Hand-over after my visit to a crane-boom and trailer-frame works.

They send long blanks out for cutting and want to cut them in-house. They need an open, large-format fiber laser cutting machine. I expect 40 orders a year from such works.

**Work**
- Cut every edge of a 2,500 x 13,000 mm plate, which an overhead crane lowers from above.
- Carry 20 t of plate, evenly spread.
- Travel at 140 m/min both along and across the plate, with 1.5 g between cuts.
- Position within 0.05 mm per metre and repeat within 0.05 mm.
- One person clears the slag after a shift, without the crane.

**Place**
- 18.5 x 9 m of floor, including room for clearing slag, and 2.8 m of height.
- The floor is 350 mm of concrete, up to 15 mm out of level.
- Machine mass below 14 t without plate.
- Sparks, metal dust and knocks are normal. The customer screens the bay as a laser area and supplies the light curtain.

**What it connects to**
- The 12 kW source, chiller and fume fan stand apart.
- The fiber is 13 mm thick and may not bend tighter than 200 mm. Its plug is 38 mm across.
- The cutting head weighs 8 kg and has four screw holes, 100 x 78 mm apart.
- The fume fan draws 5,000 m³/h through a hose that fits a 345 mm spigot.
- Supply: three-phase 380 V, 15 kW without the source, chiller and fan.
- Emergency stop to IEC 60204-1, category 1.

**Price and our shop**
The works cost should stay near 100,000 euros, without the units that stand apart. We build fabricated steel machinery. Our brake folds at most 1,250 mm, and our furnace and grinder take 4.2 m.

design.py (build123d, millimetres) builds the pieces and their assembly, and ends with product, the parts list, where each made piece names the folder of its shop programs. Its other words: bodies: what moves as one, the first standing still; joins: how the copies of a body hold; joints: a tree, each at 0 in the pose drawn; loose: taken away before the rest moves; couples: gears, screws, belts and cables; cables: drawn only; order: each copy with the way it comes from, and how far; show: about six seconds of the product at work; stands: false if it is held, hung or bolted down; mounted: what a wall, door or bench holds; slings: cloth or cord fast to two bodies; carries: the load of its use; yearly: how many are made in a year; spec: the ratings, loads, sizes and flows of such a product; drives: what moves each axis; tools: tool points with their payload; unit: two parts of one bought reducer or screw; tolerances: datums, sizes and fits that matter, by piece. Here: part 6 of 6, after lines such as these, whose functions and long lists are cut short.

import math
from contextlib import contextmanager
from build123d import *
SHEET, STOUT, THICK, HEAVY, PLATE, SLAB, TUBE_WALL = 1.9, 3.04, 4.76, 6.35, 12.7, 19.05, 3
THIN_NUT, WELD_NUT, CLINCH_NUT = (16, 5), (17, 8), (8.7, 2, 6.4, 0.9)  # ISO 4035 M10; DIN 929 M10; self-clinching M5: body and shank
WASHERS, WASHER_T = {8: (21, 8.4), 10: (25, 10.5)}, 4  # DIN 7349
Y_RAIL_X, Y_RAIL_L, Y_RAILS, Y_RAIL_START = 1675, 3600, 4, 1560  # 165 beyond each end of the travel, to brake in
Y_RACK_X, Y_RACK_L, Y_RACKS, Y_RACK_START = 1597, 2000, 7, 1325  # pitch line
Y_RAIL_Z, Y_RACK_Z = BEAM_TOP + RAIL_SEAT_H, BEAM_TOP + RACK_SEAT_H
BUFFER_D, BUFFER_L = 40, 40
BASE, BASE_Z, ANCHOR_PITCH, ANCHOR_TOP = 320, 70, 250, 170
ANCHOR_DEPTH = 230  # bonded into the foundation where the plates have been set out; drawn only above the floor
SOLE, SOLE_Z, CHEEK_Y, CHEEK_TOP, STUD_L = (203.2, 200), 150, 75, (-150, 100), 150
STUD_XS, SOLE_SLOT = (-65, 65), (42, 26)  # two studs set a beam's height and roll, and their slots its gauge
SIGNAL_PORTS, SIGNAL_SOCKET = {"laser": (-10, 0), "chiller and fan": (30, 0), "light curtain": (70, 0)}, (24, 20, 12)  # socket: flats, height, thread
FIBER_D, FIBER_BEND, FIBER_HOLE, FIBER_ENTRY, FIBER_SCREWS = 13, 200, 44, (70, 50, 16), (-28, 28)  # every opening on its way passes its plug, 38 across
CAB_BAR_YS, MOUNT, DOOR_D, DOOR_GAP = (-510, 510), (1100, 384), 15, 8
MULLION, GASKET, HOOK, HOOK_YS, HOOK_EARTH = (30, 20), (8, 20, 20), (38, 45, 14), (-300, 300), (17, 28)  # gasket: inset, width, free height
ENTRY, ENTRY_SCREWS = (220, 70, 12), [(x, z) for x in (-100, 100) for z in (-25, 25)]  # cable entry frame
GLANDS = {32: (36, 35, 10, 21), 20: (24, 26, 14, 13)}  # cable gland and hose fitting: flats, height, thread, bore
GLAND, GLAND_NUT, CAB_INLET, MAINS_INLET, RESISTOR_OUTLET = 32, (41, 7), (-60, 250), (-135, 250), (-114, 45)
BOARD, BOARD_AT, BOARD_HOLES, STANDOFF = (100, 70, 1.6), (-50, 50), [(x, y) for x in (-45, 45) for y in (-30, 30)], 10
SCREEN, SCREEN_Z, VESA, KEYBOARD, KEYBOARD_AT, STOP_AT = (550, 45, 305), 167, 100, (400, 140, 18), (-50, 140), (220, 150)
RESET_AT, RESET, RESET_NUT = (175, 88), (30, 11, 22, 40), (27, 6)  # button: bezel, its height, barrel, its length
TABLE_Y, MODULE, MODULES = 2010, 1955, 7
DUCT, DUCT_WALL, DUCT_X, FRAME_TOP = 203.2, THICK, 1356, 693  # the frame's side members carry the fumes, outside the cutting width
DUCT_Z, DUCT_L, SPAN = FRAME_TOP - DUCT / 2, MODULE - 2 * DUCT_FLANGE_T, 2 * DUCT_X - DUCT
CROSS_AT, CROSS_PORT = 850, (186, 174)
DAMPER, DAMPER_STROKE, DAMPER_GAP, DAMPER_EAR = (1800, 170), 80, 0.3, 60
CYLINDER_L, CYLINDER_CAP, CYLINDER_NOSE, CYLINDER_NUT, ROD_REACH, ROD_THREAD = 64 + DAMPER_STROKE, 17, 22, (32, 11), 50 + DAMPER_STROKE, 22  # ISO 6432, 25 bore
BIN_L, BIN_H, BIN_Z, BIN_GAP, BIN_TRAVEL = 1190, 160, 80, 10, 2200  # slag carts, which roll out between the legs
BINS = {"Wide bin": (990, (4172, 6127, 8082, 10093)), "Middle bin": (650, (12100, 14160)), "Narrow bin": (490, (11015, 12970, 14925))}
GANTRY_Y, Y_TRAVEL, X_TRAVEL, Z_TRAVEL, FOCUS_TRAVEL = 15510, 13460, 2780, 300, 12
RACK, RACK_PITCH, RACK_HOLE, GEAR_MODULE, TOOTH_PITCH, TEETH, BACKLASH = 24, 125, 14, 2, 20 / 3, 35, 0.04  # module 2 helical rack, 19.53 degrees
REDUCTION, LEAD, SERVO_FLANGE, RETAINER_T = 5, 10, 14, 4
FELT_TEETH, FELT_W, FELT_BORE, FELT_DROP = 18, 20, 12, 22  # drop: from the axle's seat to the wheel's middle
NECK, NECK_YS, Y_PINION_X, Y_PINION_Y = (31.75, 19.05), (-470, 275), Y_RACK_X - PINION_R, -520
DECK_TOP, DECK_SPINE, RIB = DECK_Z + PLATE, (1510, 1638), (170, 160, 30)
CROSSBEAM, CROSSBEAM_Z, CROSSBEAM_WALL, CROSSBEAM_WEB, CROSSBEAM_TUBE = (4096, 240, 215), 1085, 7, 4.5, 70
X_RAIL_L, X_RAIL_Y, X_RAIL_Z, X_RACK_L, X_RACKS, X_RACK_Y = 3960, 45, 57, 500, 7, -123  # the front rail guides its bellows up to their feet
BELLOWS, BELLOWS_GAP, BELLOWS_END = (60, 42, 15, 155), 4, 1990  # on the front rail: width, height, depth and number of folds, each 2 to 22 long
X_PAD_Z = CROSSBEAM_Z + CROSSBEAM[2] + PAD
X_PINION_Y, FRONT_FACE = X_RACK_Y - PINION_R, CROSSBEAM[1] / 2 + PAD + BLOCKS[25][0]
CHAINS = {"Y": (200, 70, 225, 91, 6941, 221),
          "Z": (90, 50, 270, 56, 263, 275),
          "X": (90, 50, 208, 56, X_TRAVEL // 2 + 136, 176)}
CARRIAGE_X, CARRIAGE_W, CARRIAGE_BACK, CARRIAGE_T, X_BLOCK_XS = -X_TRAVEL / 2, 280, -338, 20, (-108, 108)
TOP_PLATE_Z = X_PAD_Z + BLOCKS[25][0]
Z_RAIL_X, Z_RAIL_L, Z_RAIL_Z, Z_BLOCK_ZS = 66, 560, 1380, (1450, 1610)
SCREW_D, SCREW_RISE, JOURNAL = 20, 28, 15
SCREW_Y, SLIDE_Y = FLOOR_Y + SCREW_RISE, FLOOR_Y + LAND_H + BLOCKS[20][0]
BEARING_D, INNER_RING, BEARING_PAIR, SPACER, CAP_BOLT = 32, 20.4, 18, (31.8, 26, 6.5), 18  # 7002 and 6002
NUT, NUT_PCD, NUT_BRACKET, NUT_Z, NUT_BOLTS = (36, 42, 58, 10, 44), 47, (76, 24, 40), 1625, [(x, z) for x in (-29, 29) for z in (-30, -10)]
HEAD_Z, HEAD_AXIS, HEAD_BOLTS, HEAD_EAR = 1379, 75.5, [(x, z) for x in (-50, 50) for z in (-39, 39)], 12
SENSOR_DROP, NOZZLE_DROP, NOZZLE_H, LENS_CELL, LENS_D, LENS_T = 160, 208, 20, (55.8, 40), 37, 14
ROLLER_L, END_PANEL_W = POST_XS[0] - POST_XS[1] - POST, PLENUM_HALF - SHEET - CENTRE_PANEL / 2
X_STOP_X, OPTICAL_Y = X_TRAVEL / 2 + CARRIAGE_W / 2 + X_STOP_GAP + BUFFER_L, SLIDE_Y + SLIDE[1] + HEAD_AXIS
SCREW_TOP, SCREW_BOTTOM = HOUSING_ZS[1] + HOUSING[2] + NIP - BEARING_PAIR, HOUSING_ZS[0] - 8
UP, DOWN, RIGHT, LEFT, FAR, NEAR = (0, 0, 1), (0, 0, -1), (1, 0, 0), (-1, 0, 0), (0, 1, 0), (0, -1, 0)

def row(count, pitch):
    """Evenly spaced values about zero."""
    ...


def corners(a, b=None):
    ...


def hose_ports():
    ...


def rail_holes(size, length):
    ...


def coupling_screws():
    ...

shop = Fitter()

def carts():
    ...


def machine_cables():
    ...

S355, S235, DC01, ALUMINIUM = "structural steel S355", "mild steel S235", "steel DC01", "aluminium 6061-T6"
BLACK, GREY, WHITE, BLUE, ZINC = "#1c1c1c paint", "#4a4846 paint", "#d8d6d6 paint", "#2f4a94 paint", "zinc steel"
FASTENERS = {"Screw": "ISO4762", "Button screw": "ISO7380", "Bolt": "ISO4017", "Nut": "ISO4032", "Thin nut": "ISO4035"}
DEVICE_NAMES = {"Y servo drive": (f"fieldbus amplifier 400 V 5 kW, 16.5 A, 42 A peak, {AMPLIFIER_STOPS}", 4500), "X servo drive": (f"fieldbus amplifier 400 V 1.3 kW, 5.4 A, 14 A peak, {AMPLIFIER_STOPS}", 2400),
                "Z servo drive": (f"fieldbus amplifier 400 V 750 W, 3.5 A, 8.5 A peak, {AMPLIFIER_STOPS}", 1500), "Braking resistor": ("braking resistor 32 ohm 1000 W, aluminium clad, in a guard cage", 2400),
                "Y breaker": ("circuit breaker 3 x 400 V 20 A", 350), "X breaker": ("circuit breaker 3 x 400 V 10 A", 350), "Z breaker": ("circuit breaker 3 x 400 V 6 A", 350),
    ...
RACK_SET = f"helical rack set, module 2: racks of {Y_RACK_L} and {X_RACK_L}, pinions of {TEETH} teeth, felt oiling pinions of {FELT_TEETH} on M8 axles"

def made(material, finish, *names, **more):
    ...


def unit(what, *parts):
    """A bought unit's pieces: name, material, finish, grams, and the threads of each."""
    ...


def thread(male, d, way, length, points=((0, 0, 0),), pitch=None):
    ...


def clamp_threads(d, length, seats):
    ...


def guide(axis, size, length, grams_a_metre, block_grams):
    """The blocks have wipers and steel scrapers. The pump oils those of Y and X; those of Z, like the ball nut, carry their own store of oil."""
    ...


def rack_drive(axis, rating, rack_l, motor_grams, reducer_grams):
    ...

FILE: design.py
def servo(axis, rating, grams):
    return unit(f"AC servo motor 400 V {rating}, 23-bit absolute encoder", (f"{axis} servo", "aluminium", BLACK, 0.7 * grams), (f"{axis} servo rotor", "steel", "steel", 0.3 * grams))


def drive_joints(name, on, x, y):
    return [{"name": f"{name} {part}", "type": "hinge", "on": on, "moves": f"{name} {part}", "at": [x, y, DECK_TOP if on == "gantry" else TOP_PLATE_Z], "axis": list(UP)} for part in ("pinion", "rotor")]


def felt_joint(name, on, k):
    return {"name": f"{name} felt", "type": "hinge", "on": on, "moves": f"{name} felt", "at": list(shop.places["Felt axle"][k].position), "axis": list(UP)}


def drive_couples(name, axis, copy, rack, way, felt):
    ratio = way * 360 / (TEETH * TOOTH_PITCH)
    return [{"follows": f"{name} pinion", "drive": axis, "ratio": ratio, "between": [f"{axis} pinion-{copy}", f"{axis} rack-{rack}"], "unit": True},
            {"follows": f"{name} felt", "drive": axis, "ratio": ratio * TEETH / FELT_TEETH, "between": [f"Felt pinion-{felt}", f"{axis} rack-{rack}"], "unit": True},
            {"follows": f"{name} rotor", "drive": axis, "ratio": ratio * REDUCTION, "between": [f"{axis} reducer input-{copy}", f"{axis} reducer-{copy}"], "unit": True}]


def slide(name, on, moves, at, axis, low, high):
    return {"name": name, "type": "slide", "on": on, "moves": moves, "at": list(at), "axis": list(axis), "range": [low, high]}


def every(*names):
    return [f"{name}-{k + 1}" for name in names for k in range(len(shop.places[name]))]


ZONES, LAST_RACK, TOOL = range(1, MODULES + 1), (Y_RACKS + 1) // 2, (CARRIAGE_X, GANTRY_Y + OPTICAL_Y, HEAD_Z - NOZZLE_DROP)

product = {
    "name": "Large-format fiber laser cutter",
    "yearly": 40,
    "pieces": {
        **made(S355, BLACK, "Side beam", "Side duct", "Cross duct", "Girder", "Leg", "End bar", "Pedestal", "Outrigger", "Outrigger post", "Comb", "Drive arm"),
        **made(S235, BLACK, "Beam flange", "Rail seat", "Rack seat", "Foot cheek", "Foot sole", "Outer bar", "Inner bar", "Tray bracket", "Stringer", "End post", "Service box", "Switch post", "Arm seat",
               "Duct flange", "Duct blank", "Cylinder bracket", "Stop pin", "Saddle", "Neck", "Deck", "Seat rib", "Seat cap", "Tray arm", "Chain arm", "Chain mast", "Arm foot", "Console arm", "Desk", "Damper",
               "Slat", "Heat shield", "Slot guard", "Desk bar", "Outer rail cover", "Drive bulkhead", "Drive cheek", "Chain riser", "Girder shield", "Shield pin", "Pin toe", "Pull bar", "Pull grip",
               "Resistor plate", "Station seat"),
        **made(S235, "blackened steel", "Y stop", "Mesh lug", "Bearing cap", "Bearing spacer", "X dog", "Z dog", "X sleeve", "Y sleeve"),
        **made(S235, GREY, "Outlet flange", "Outlet ring"),
        **made(S235, GREY, "Base plate", threads=thread(False, 24, UP, SLAB, [(x, 0, 0) for x in STUD_XS])), **made(S235, BLACK, "Leg plate", threads=thread(False, 20, DOWN, SLAB)),
        **made(S235, BLACK, "Service plate", threads=thread(False, 20, UP, PLATE, [(x, y, 0) for x, y in (*hose_ports(), *SIGNAL_PORTS.values())], 1.5)),
        **made(S235, WHITE, "Inner post", "Outer post", "Rung", "Frame foot", "Plenum back", "Door hook", "Earth tab", "Hood lid"),
        **made(S235, BLUE, "Panel trim"),
        **made(S235, ZINC, "Drive plate", "Control plate", "Lock tab"),
        **made(DC01, BLACK, "Inner rail cover", "X tray", "X anchor tray", *BINS, "Apron", "Pinion guard", "Spatter guard"),
        **made(DC01, GREY, "Outlet half", "Outlet collar"),
        **made(DC01, BLUE, "Nose", "Rear inner panel", "Station panel", "Front inner panel", "Right outer panel", "Left outer panel", "Left end cover", "Right end cover", "Z cover", "Z cover side", "Z cover back"),
        **made(DC01, WHITE, "Tray", "End tray", "Anchor tray", "Drive bay", "Control bay", "Fan wall", "Cabinet end", "Drive door", "Control door", "End panel", "Outlet panel", "Plenum end",
               "Motor box", "Motor box side", "Motor box lid", "Hood back", "Left hood side", "Right hood side", "Mullion"),
        **made(ALUMINIUM, BLACK, "Crossbeam", "Top strip"),
        **made(ALUMINIUM, "aluminium", "Y motor plate", "X motor plate", "X stop", "Top plate", "Front plate", "Screw housing", "Nut bracket", "Z motor plate", "Slide plate"),
        **made("FR4", "green", "Output board"),
        **{name: {"bought": f"{FASTENERS[kind]} {size}"} for name in shop.places for kind, _, size in [name.rpartition(" ")] if kind in FASTENERS and size[0] == "M"},
        **unit(f"bonded anchor M20, {ANCHOR_TOP + ANCHOR_DEPTH} long, set {ANCHOR_DEPTH} deep in concrete", ("Anchor", "steel", ZINC, 420, thread(True, 20, DOWN, ANCHOR_TOP))),
        "Levelling stud": {"bought": f"ROD M24x{STUD_L}"}, "Tapping screw": {"bought": "TAPPING 4.2x13"},
        "Pinion screw with thread lock": {"bought": "ISO4762 M10x20"}, "Clinch nut": {"bought": "CLINCH M5"},
        **{name: entry for d in WASHERS for name, entry in unit(f"thick washer DIN 7349 for M{d}", (f"Thick washer {d}", "steel", ZINC, 10)).items()},
        **unit("weld nut DIN 929 M10", ("Weld nut", "steel", "steel", 10, thread(False, 10, UP, WELD_NUT[1]))),
        **unit("insulated ring terminal M6 for 6 mm2", ("Earth lug", "copper", "#d8c030 plastic", 2)),
        "Flange dowel": {"bought": "ISO2338 12x36"}, "Seat dowel": {"bought": "ISO2338 8x28"},
        "Floating bearing outer ring": {"bought": "BEARING 6002"}, "Floating bearing inner ring": {"bought": "BEARING 6002"},
        **unit("angular contact bearing 7002, 15 x 32 x 9", ("Thrust bearing outer ring", "bearing steel", "steel", 20), ("Thrust bearing inner ring", "bearing steel", "steel", 10)),
        **unit("self-locking bearing nut M15 x 1", ("Bearing lock nut", "steel", "blackened steel", 20, thread(False, JOURNAL, UP, 8, pitch=1))),
        **guide("Y", 35, Y_RAIL_L, 6300, 1450), **guide("X", 25, X_RAIL_L, 3210, 510), **guide("Z", 20, Z_RAIL_L, 2210, 300),

        **rack_drive("Y", "4.4 kW", Y_RACK_L, 17500, 14500), **rack_drive("X", "1.3 kW", X_RACK_L, 7000, 7800), **servo("Z", "750 W with 24 V brake", 3000),
        **unit("ball screw 20 x 10", ("Ball screw", "hardened steel", "steel", 1050, thread(True, JOURNAL, UP, 15, [(0, 0, BEARING_PAIR)], 1)), ("Ball nut", "hardened steel", "steel", 350)),
        **unit("disc coupling 40 x 56, bores 12 and 19", ("Coupling", "aluminium", "aluminium", 150, clamp_threads(4, 11, coupling_screws()))),
        **unit("polyurethane ring 34 x 22 x 14", ("Stop ring", "rubber", "#c8a040 rubber", 9)),
        **unit(f"polyurethane buffer {BUFFER_D} x {BUFFER_L}, M8", ("Buffer", "rubber", "#c8a040 rubber", 75, thread(True, 8, DOWN, 20))),
        **unit("inductive proximity switch 24 V, 10 mm range, opening contact, IP67", ("Limit switch", "PBT-GF30", "#d8c030 plastic", 40)),
        **unit(RACK_SET, ("Felt pinion", "felt", "#c8c0a8 plastic", 10), ("Felt axle", "steel", "steel", 50, thread(True, 8, UP, 12))),
        **unit(f"flameproof bellows with end frames for a size 25 rail, {BELLOWS[3]} folds", ("Left bellows", "fabric", "#1c1c1c rubber", 600), ("Right bellows", "fabric", "#1c1c1c rubber", 600),
               ("Bellows frame", "aluminium", BLACK, 100), ("Bellows foot", "aluminium", BLACK, 45)),
        **unit("oil pump 24 V 20 W, 1 litre", ("Oil pump", "aluminium", "#c8c8c0 plastic", 1800)),
        **unit("gas valve block 25 bar: 2 solenoid valves 24 V 8 W, oxygen regulator 24 V 8 W with 0 to 10 V set point and feedback", ("Gas valves", "aluminium", "aluminium", 2200)),
        **unit("capacitive sensor amplifier 24 V 1 W", ("Height amplifier", "aluminium", "aluminium", 120)),
        **unit("laser cutting head 12 kW with focus motor 24 V 25 W", ("Cutting head", "aluminium", BLACK, 7400), ("Lens cell", "aluminium", "aluminium", 150), ("Focusing lens", "glass", "clear", 33),
               ("Collimator", "glass", "clear", 28), ("Lower window", "glass", "clear", 12), ("Upper window", "glass", "clear", 9), ("Lock ring", "stainless steel", "steel", 130),
               ("Ceramic ring", "ceramic", "white plastic", 60), ("Nozzle", "copper", "copper", 50)),
        **{name: entry for axis, grams in (("Y", 33800), ("X", 4100), ("Z", 2800)) for name, entry in
           unit("closed cable chain with lids that open, {} x {}, radius {}".format(*CHAINS[axis]), (f"{axis} chain", "PA6-GF30", "#1c1c1c plastic", grams), (f"{axis} chain end", "PA6-GF30", "#1c1c1c plastic", 150)).items()},
        **unit("conveyor roller 40, tapped M8", ("Roller", "steel", ZINC, 600, thread(False, 8, RIGHT, 16, [(-ROLLER_L / 2, 0, 0)]), thread(False, 8, LEFT, 16, [(ROLLER_L / 2, 0, 0)]))),
        **unit("bulkhead hose fitting M20 x 1.5", ("Hose fitting", "brass", "nickel", 50, thread(True, 20, DOWN, GLANDS[20][2], pitch=1.5))),
        **unit("keyed panel socket M20 x 1.5, 12 pins, 60 V 3 A", ("Signal socket", "brass", "nickel", 45, thread(True, 20, DOWN, SIGNAL_SOCKET[2], pitch=1.5))),
        **unit(f"split cable entry with grommet for a {FIBER_D} mm cable", ("Fiber entry", "PA6", "#303030 plastic", 50)),
        **unit("split cable entry frame 220 x 70 with foam seal and cable clamp", ("Entry frame", "PA6", "#303030 plastic", 160, thread(False, 5, UP, ENTRY[2], [(x, y, 0) for x, y in ENTRY_SCREWS]))),
        **unit("push-in rubber grommet for a 35 mm hole in a 3 mm panel", ("Grommet", "rubber", "black rubber", 6)),
        **unit(f"soft foam gasket {GASKET[1]} x {GASKET[2]}, self-adhesive", ("Door gasket", "foam", "#303030 rubber", 60)),
        **unit("cable gland M32 x 1.5 with sealing insert", ("Cable gland", "PA6", "#303030 plastic", 30, thread(True, GLAND, DOWN, GLANDS[GLAND][2], pitch=1.5))),
        **unit("lock nut M32 x 1.5", ("Gland nut", "PA6", "#303030 plastic", 6, thread(False, GLAND, UP, GLAND_NUT[1], pitch=1.5))),
        **unit("lock nut M22 x 1.5", ("Cylinder nut", "steel", ZINC, 35, thread(False, 22, UP, CYLINDER_NUT[1], pitch=1.5))),
        **unit("levelling foot 100, M20", ("Table foot", "steel", ZINC, 1300, thread(True, 20, DOWN, 110, [(0, 0, 150)]))),
        **unit("rigid weld-on castor 63", ("Castor", "steel", ZINC, 450)), **unit("swivel weld-on castor 63", ("Swivel castor", "steel", ZINC, 600)),
        **unit(f"air cylinder ISO 6432 25 x {DAMPER_STROKE} with 24 V valve and reed switches", ("Air cylinder", "aluminium", "aluminium", 300, thread(True, 22, UP, CYLINDER_NOSE, pitch=1.5)),
               ("Piston rod", "stainless steel", "steel", 110, thread(True, 10, DOWN, ROD_THREAD, [(0, 0, ROD_REACH)], 1.25))),  # valve and switches are not drawn
        **unit("shoulder screw 8 x 4, M6", ("Shoulder screw", "steel", "blackened steel", 10, thread(True, 6, DOWN, 6))),
        **{name: entry for device, (what, grams) in DEVICE_NAMES.items() for name, entry in unit(what, (device, "steel", "#505458 plastic", grams)).items()},
        **unit("standoff M3 x 10, male and female", ("Standoff", "brass", "brass", 2, thread(True, 3, DOWN, 4), thread(False, 3, DOWN, 7, [(0, 0, STANDOFF)]))),
        **unit("filter fan 24 V 12 W, 150 square", ("Filter fan", "ABS", "#303030 plastic", 600)),
        **unit("exhaust filter 170 square", ("Exhaust filter", "ABS", "#909090 plastic", 200)),
        **unit("main switch 3 x 400 V 40 A, lockable", ("Main switch", "PA6", "#b0b0b0 plastic", 200)),
        **unit("captive screw lock M6 for a triangular key", ("Door lock", "zinc", "#909090 paint", 70, thread(True, 6, DOWN, 8, [(0, 0, -DOOR_D - SHEET)]))),
        **unit("captive panel screw M6 with sleeve", ("Door screw", "steel", ZINC, 30, thread(True, 6, DOWN, 8, [(0, 0, -DOOR_D - SHEET)]))),
        **unit("industrial push button 22 mm, momentary, 1 NO, 24 V", ("Reset button", "PA6", "#2f4a94 plastic", 40, thread(True, RESET[2], DOWN, 14, pitch=1.5))),
        **unit("plastic lock nut M22 x 1.5", ("Button nut", "PA6", "#303030 plastic", 4, thread(False, RESET[2], UP, RESET_NUT[1], pitch=1.5))),
        **unit("emergency stop station 68 x 68, 40 mm head, 2 NC, 24 V", ("Stop station", "PC", "#c0281e plastic", 180)),
        **unit("24 inch screen 24 V 25 W, VESA 100", ("Screen", "ABS", "#1c1c1c plastic", 4200, thread(False, 4, FAR, 10, [(x, 0, z) for x, z in corners(VESA / 2)]))),
        **unit("industrial keyboard, USB", ("Keyboard", "ABS", "#909090 plastic", 900, thread(False, 4, UP, 10, [(x, 0, 0) for x in row(2, KEYBOARD[0] - 60)]))),
    },
    "bodies": shop.bodies,
    "joins": shop.joins,
    "slings": [[f"{name} bellows-1", "gantry", "carriage"] for name in ("Left", "Right")],
    "joints": [
        slide("Y", "bed", "gantry", (0, GANTRY_Y, Y_RAIL_Z), NEAR, 0, Y_TRAVEL),
        slide("X", "gantry", "carriage", (CARRIAGE_X, GANTRY_Y + X_RAIL_Y, X_PAD_Z), RIGHT, 0, X_TRAVEL),
        slide("Z", "carriage", "slide", (CARRIAGE_X, GANTRY_Y + SCREW_Y, NUT_Z), DOWN, 0, Z_TRAVEL),
        slide("focus", "slide", "lens", (*TOOL[:2], HEAD_Z), UP, -FOCUS_TRAVEL, FOCUS_TRAVEL),
        *drive_joints("left", "gantry", -Y_PINION_X, GANTRY_Y + Y_PINION_Y), *drive_joints("right", "gantry", Y_PINION_X, GANTRY_Y + Y_PINION_Y),
        *drive_joints("X", "carriage", CARRIAGE_X, GANTRY_Y + X_PINION_Y),
        felt_joint("left", "gantry", 0), felt_joint("right", "gantry", 1), felt_joint("X", "carriage", 2),
        {"name": "screw", "type": "hinge", "on": "carriage", "moves": "screw", "at": [CARRIAGE_X, GANTRY_Y + SCREW_Y, SCREW_TOP], "axis": list(UP)},
        *[slide(f"damper {k}", "bed", f"damper {k}", (0, TABLE_Y + (k - 1) * MODULE + CROSS_AT - DUCT / 2, DUCT_Z), RIGHT, 0, DAMPER_STROKE) for k in ZONES],
        *[{**slide(body, "bed", body, (0, y, BIN_Z), (side, 0, 0), 0, BIN_TRAVEL), "loose": True} for body, _, side, y in carts()],  # they roll free on their castors
    ],
    "couples": [*drive_couples("left", "Y", 1, LAST_RACK, -1, 1), *drive_couples("right", "Y", 2, Y_RACKS + LAST_RACK, 1, 2), *drive_couples("X", "X", 1, 1, 1, 3),
                {"follows": "screw", "drive": "Z", "ratio": 360 / LEAD, "between": ["Ball screw-1", "Ball nut-1"], "unit": True}],
    "drives": [
        {"joint": "Y", "by": ["Y servo-1", "Y servo rotor-1"], "rated": 7300, "peak": 18300, "speed": 2333},  # the sum of this servo and its twin on the right
        {"joint": "X", "by": ["X servo-1", "X servo rotor-1"], "rated": 1070, "peak": 2970, "speed": 2333},
        {"joint": "Z", "by": ["Z servo-1", "Z servo rotor-1"], "rated": 1350, "peak": 4000, "speed": 500, "brake": True},
        {"joint": "focus", "by": ["Cutting head-1", "Lens cell-1"], "rated": 20, "peak": 40, "speed": 100},
        *[{"joint": f"damper {k}", "by": [f"Air cylinder-{k}", f"Piston rod-{k}"], "rated": 245, "peak": 290, "speed": 200} for k in ZONES],
    ],
    "tools": [{"on": "Nozzle-1", "at": list(TOOL), "payload_kg": 8}],
    # Supply rails
    #   3 x 380 V, 32 A, 6 mm2: mains gland, main switch, breaker, two contactors in series, line filter; then a breaker for each amplifier: Y 20 A on 4 mm2, X 10 A and Z 6 A on 1.5 mm2.
    #     Each Y amplifier has a braking resistor outside the cabinet.
    #   24 V, 20 A for a load of 13 A: power supply behind the 6 A control breaker; the fuse module shares it out to PC and screen, bus terminal and pump, safety relay,
    #     height controller, head and oxygen regulator, fan, and the amplifiers' logic.
    #   24 V, safe, 1.1 A: from the safety relay's instant contacts to the output board, which has no other supply.
    #   Earth: from the mains cable to the terminal row's bar; wires of their own to the cabinet's shell, the filter, each door, each table module and the slide.
    #     The mounting plates' screws bond the left beam. The motors are earthed through their cables, and the gantry through its motors.
    # Each load, what drives it, and its cable
    #   Y motors (16.5 A, 40.5 A peak) and their encoders: one Y amplifier each; 4 x 4 mm2 and an encoder cable through the Y chain.
    #   X motor (5.4 A, 14 A peak) and encoder: X amplifier; 4 x 1.5 mm2 and an encoder cable through the Y and X chains.
    #   Z motor (2.8 A, 8.4 A peak) and encoder: Z amplifier; 4 x 0.75 mm2 with a brake pair, and an encoder cable. Z brake (0.45 A): output board, channel 1.
    #   Oxygen and nitrogen valves (0.33 A each): output board, channels 2 and 3. Oxygen regulator: set point and pressure feedback on the bus terminal's first analogue pair.
    #     All by the carriage's signal cable, which also brings the Z switches to the bus terminal.
    #   Focus motor and the head's sensors: their own driver in the head, by the head cable. Height sensor: amplifier, sensor cable, height controller.
    #   X and Y switches, oil pump, damper valves and reed switches: bus terminal, each by its grey cable. Fan: 24 V direct.
    #   Laser source: gate, 0 to 10 V power (second analogue pair) and ready from the bus terminal, and two interlock channels from the safety relay, by the terminal row to its socket.
    #   Chiller's alarm and the fume fan's start: bus terminal, by the second socket. Light curtain: safety relay, by the third. These four stand apart and are not drawn
    # Stop circuit (IEC 60204-1, category 1)
    #   Six stop stations and the light curtain lie in both channels of the safety relay, which closes again only on the console's reset button.
    #   At once its instant contacts open the laser's interlock, cut the output board (gas off, Z brake on while its motor still holds) and give the amplifiers' quick stop:
    #     Y brakes at peak force in 0.11 s and 130 mm, X in 0.1 s and 120 mm. The limit switches give the same quick stop, 155 and 126 mm before the buffers, which take what is left.
    #   After 0.5 s its delayed contacts take the amplifiers' torque off and drop both contactors. An amplifier that loses power or faults shorts its motor through its dynamic brake.
    "cables": machine_cables(),
    "order": shop.order,
    "show": [{"move": {"Y": 1500, "X": 300, "damper 7": DAMPER_STROKE}, "seconds": 1.2}, {"move": {"Z": 290, "focus": -6}, "seconds": 0.7},
             {"move": {"X": 1500}, "seconds": 1}, {"move": {"Y": 3300, "damper 6": DAMPER_STROKE, "damper 7": 0}, "seconds": 1}, {"move": {"X": 300}, "seconds": 1},
             {"move": {"Y": 1500, "damper 6": 0, "damper 7": DAMPER_STROKE}, "seconds": 1}, {"move": {"Z": 0, "focus": 0, "damper 7": 0}, "seconds": 0.7}],
    "carries": [{"on": every("Comb"), "newtons": 200000}],  # the plate lies on slats, which in use fill every slot of the combs
    # The X rails' screw holes are held to position over the whole beam
    "tolerances": {"Crossbeam": {"general": "ISO 2768-mK", "features": [{"at": at, "position": 0.5} for _, x, _ in rail_holes(25, X_RAIL_L)
                                                                        for at in ([x, X_RAIL_Y, CROSSBEAM[2]], [x, CROSSBEAM[1] / 2, X_RAIL_Z])]}},
    "stands": False,
    "mounted": every("Anchor", "Table foot"),  # the anchors are fast in the foundation; the table's feet only stand on it
    "spec": {"grams": 12000000, "volts": 380, "watts": 15000},
}
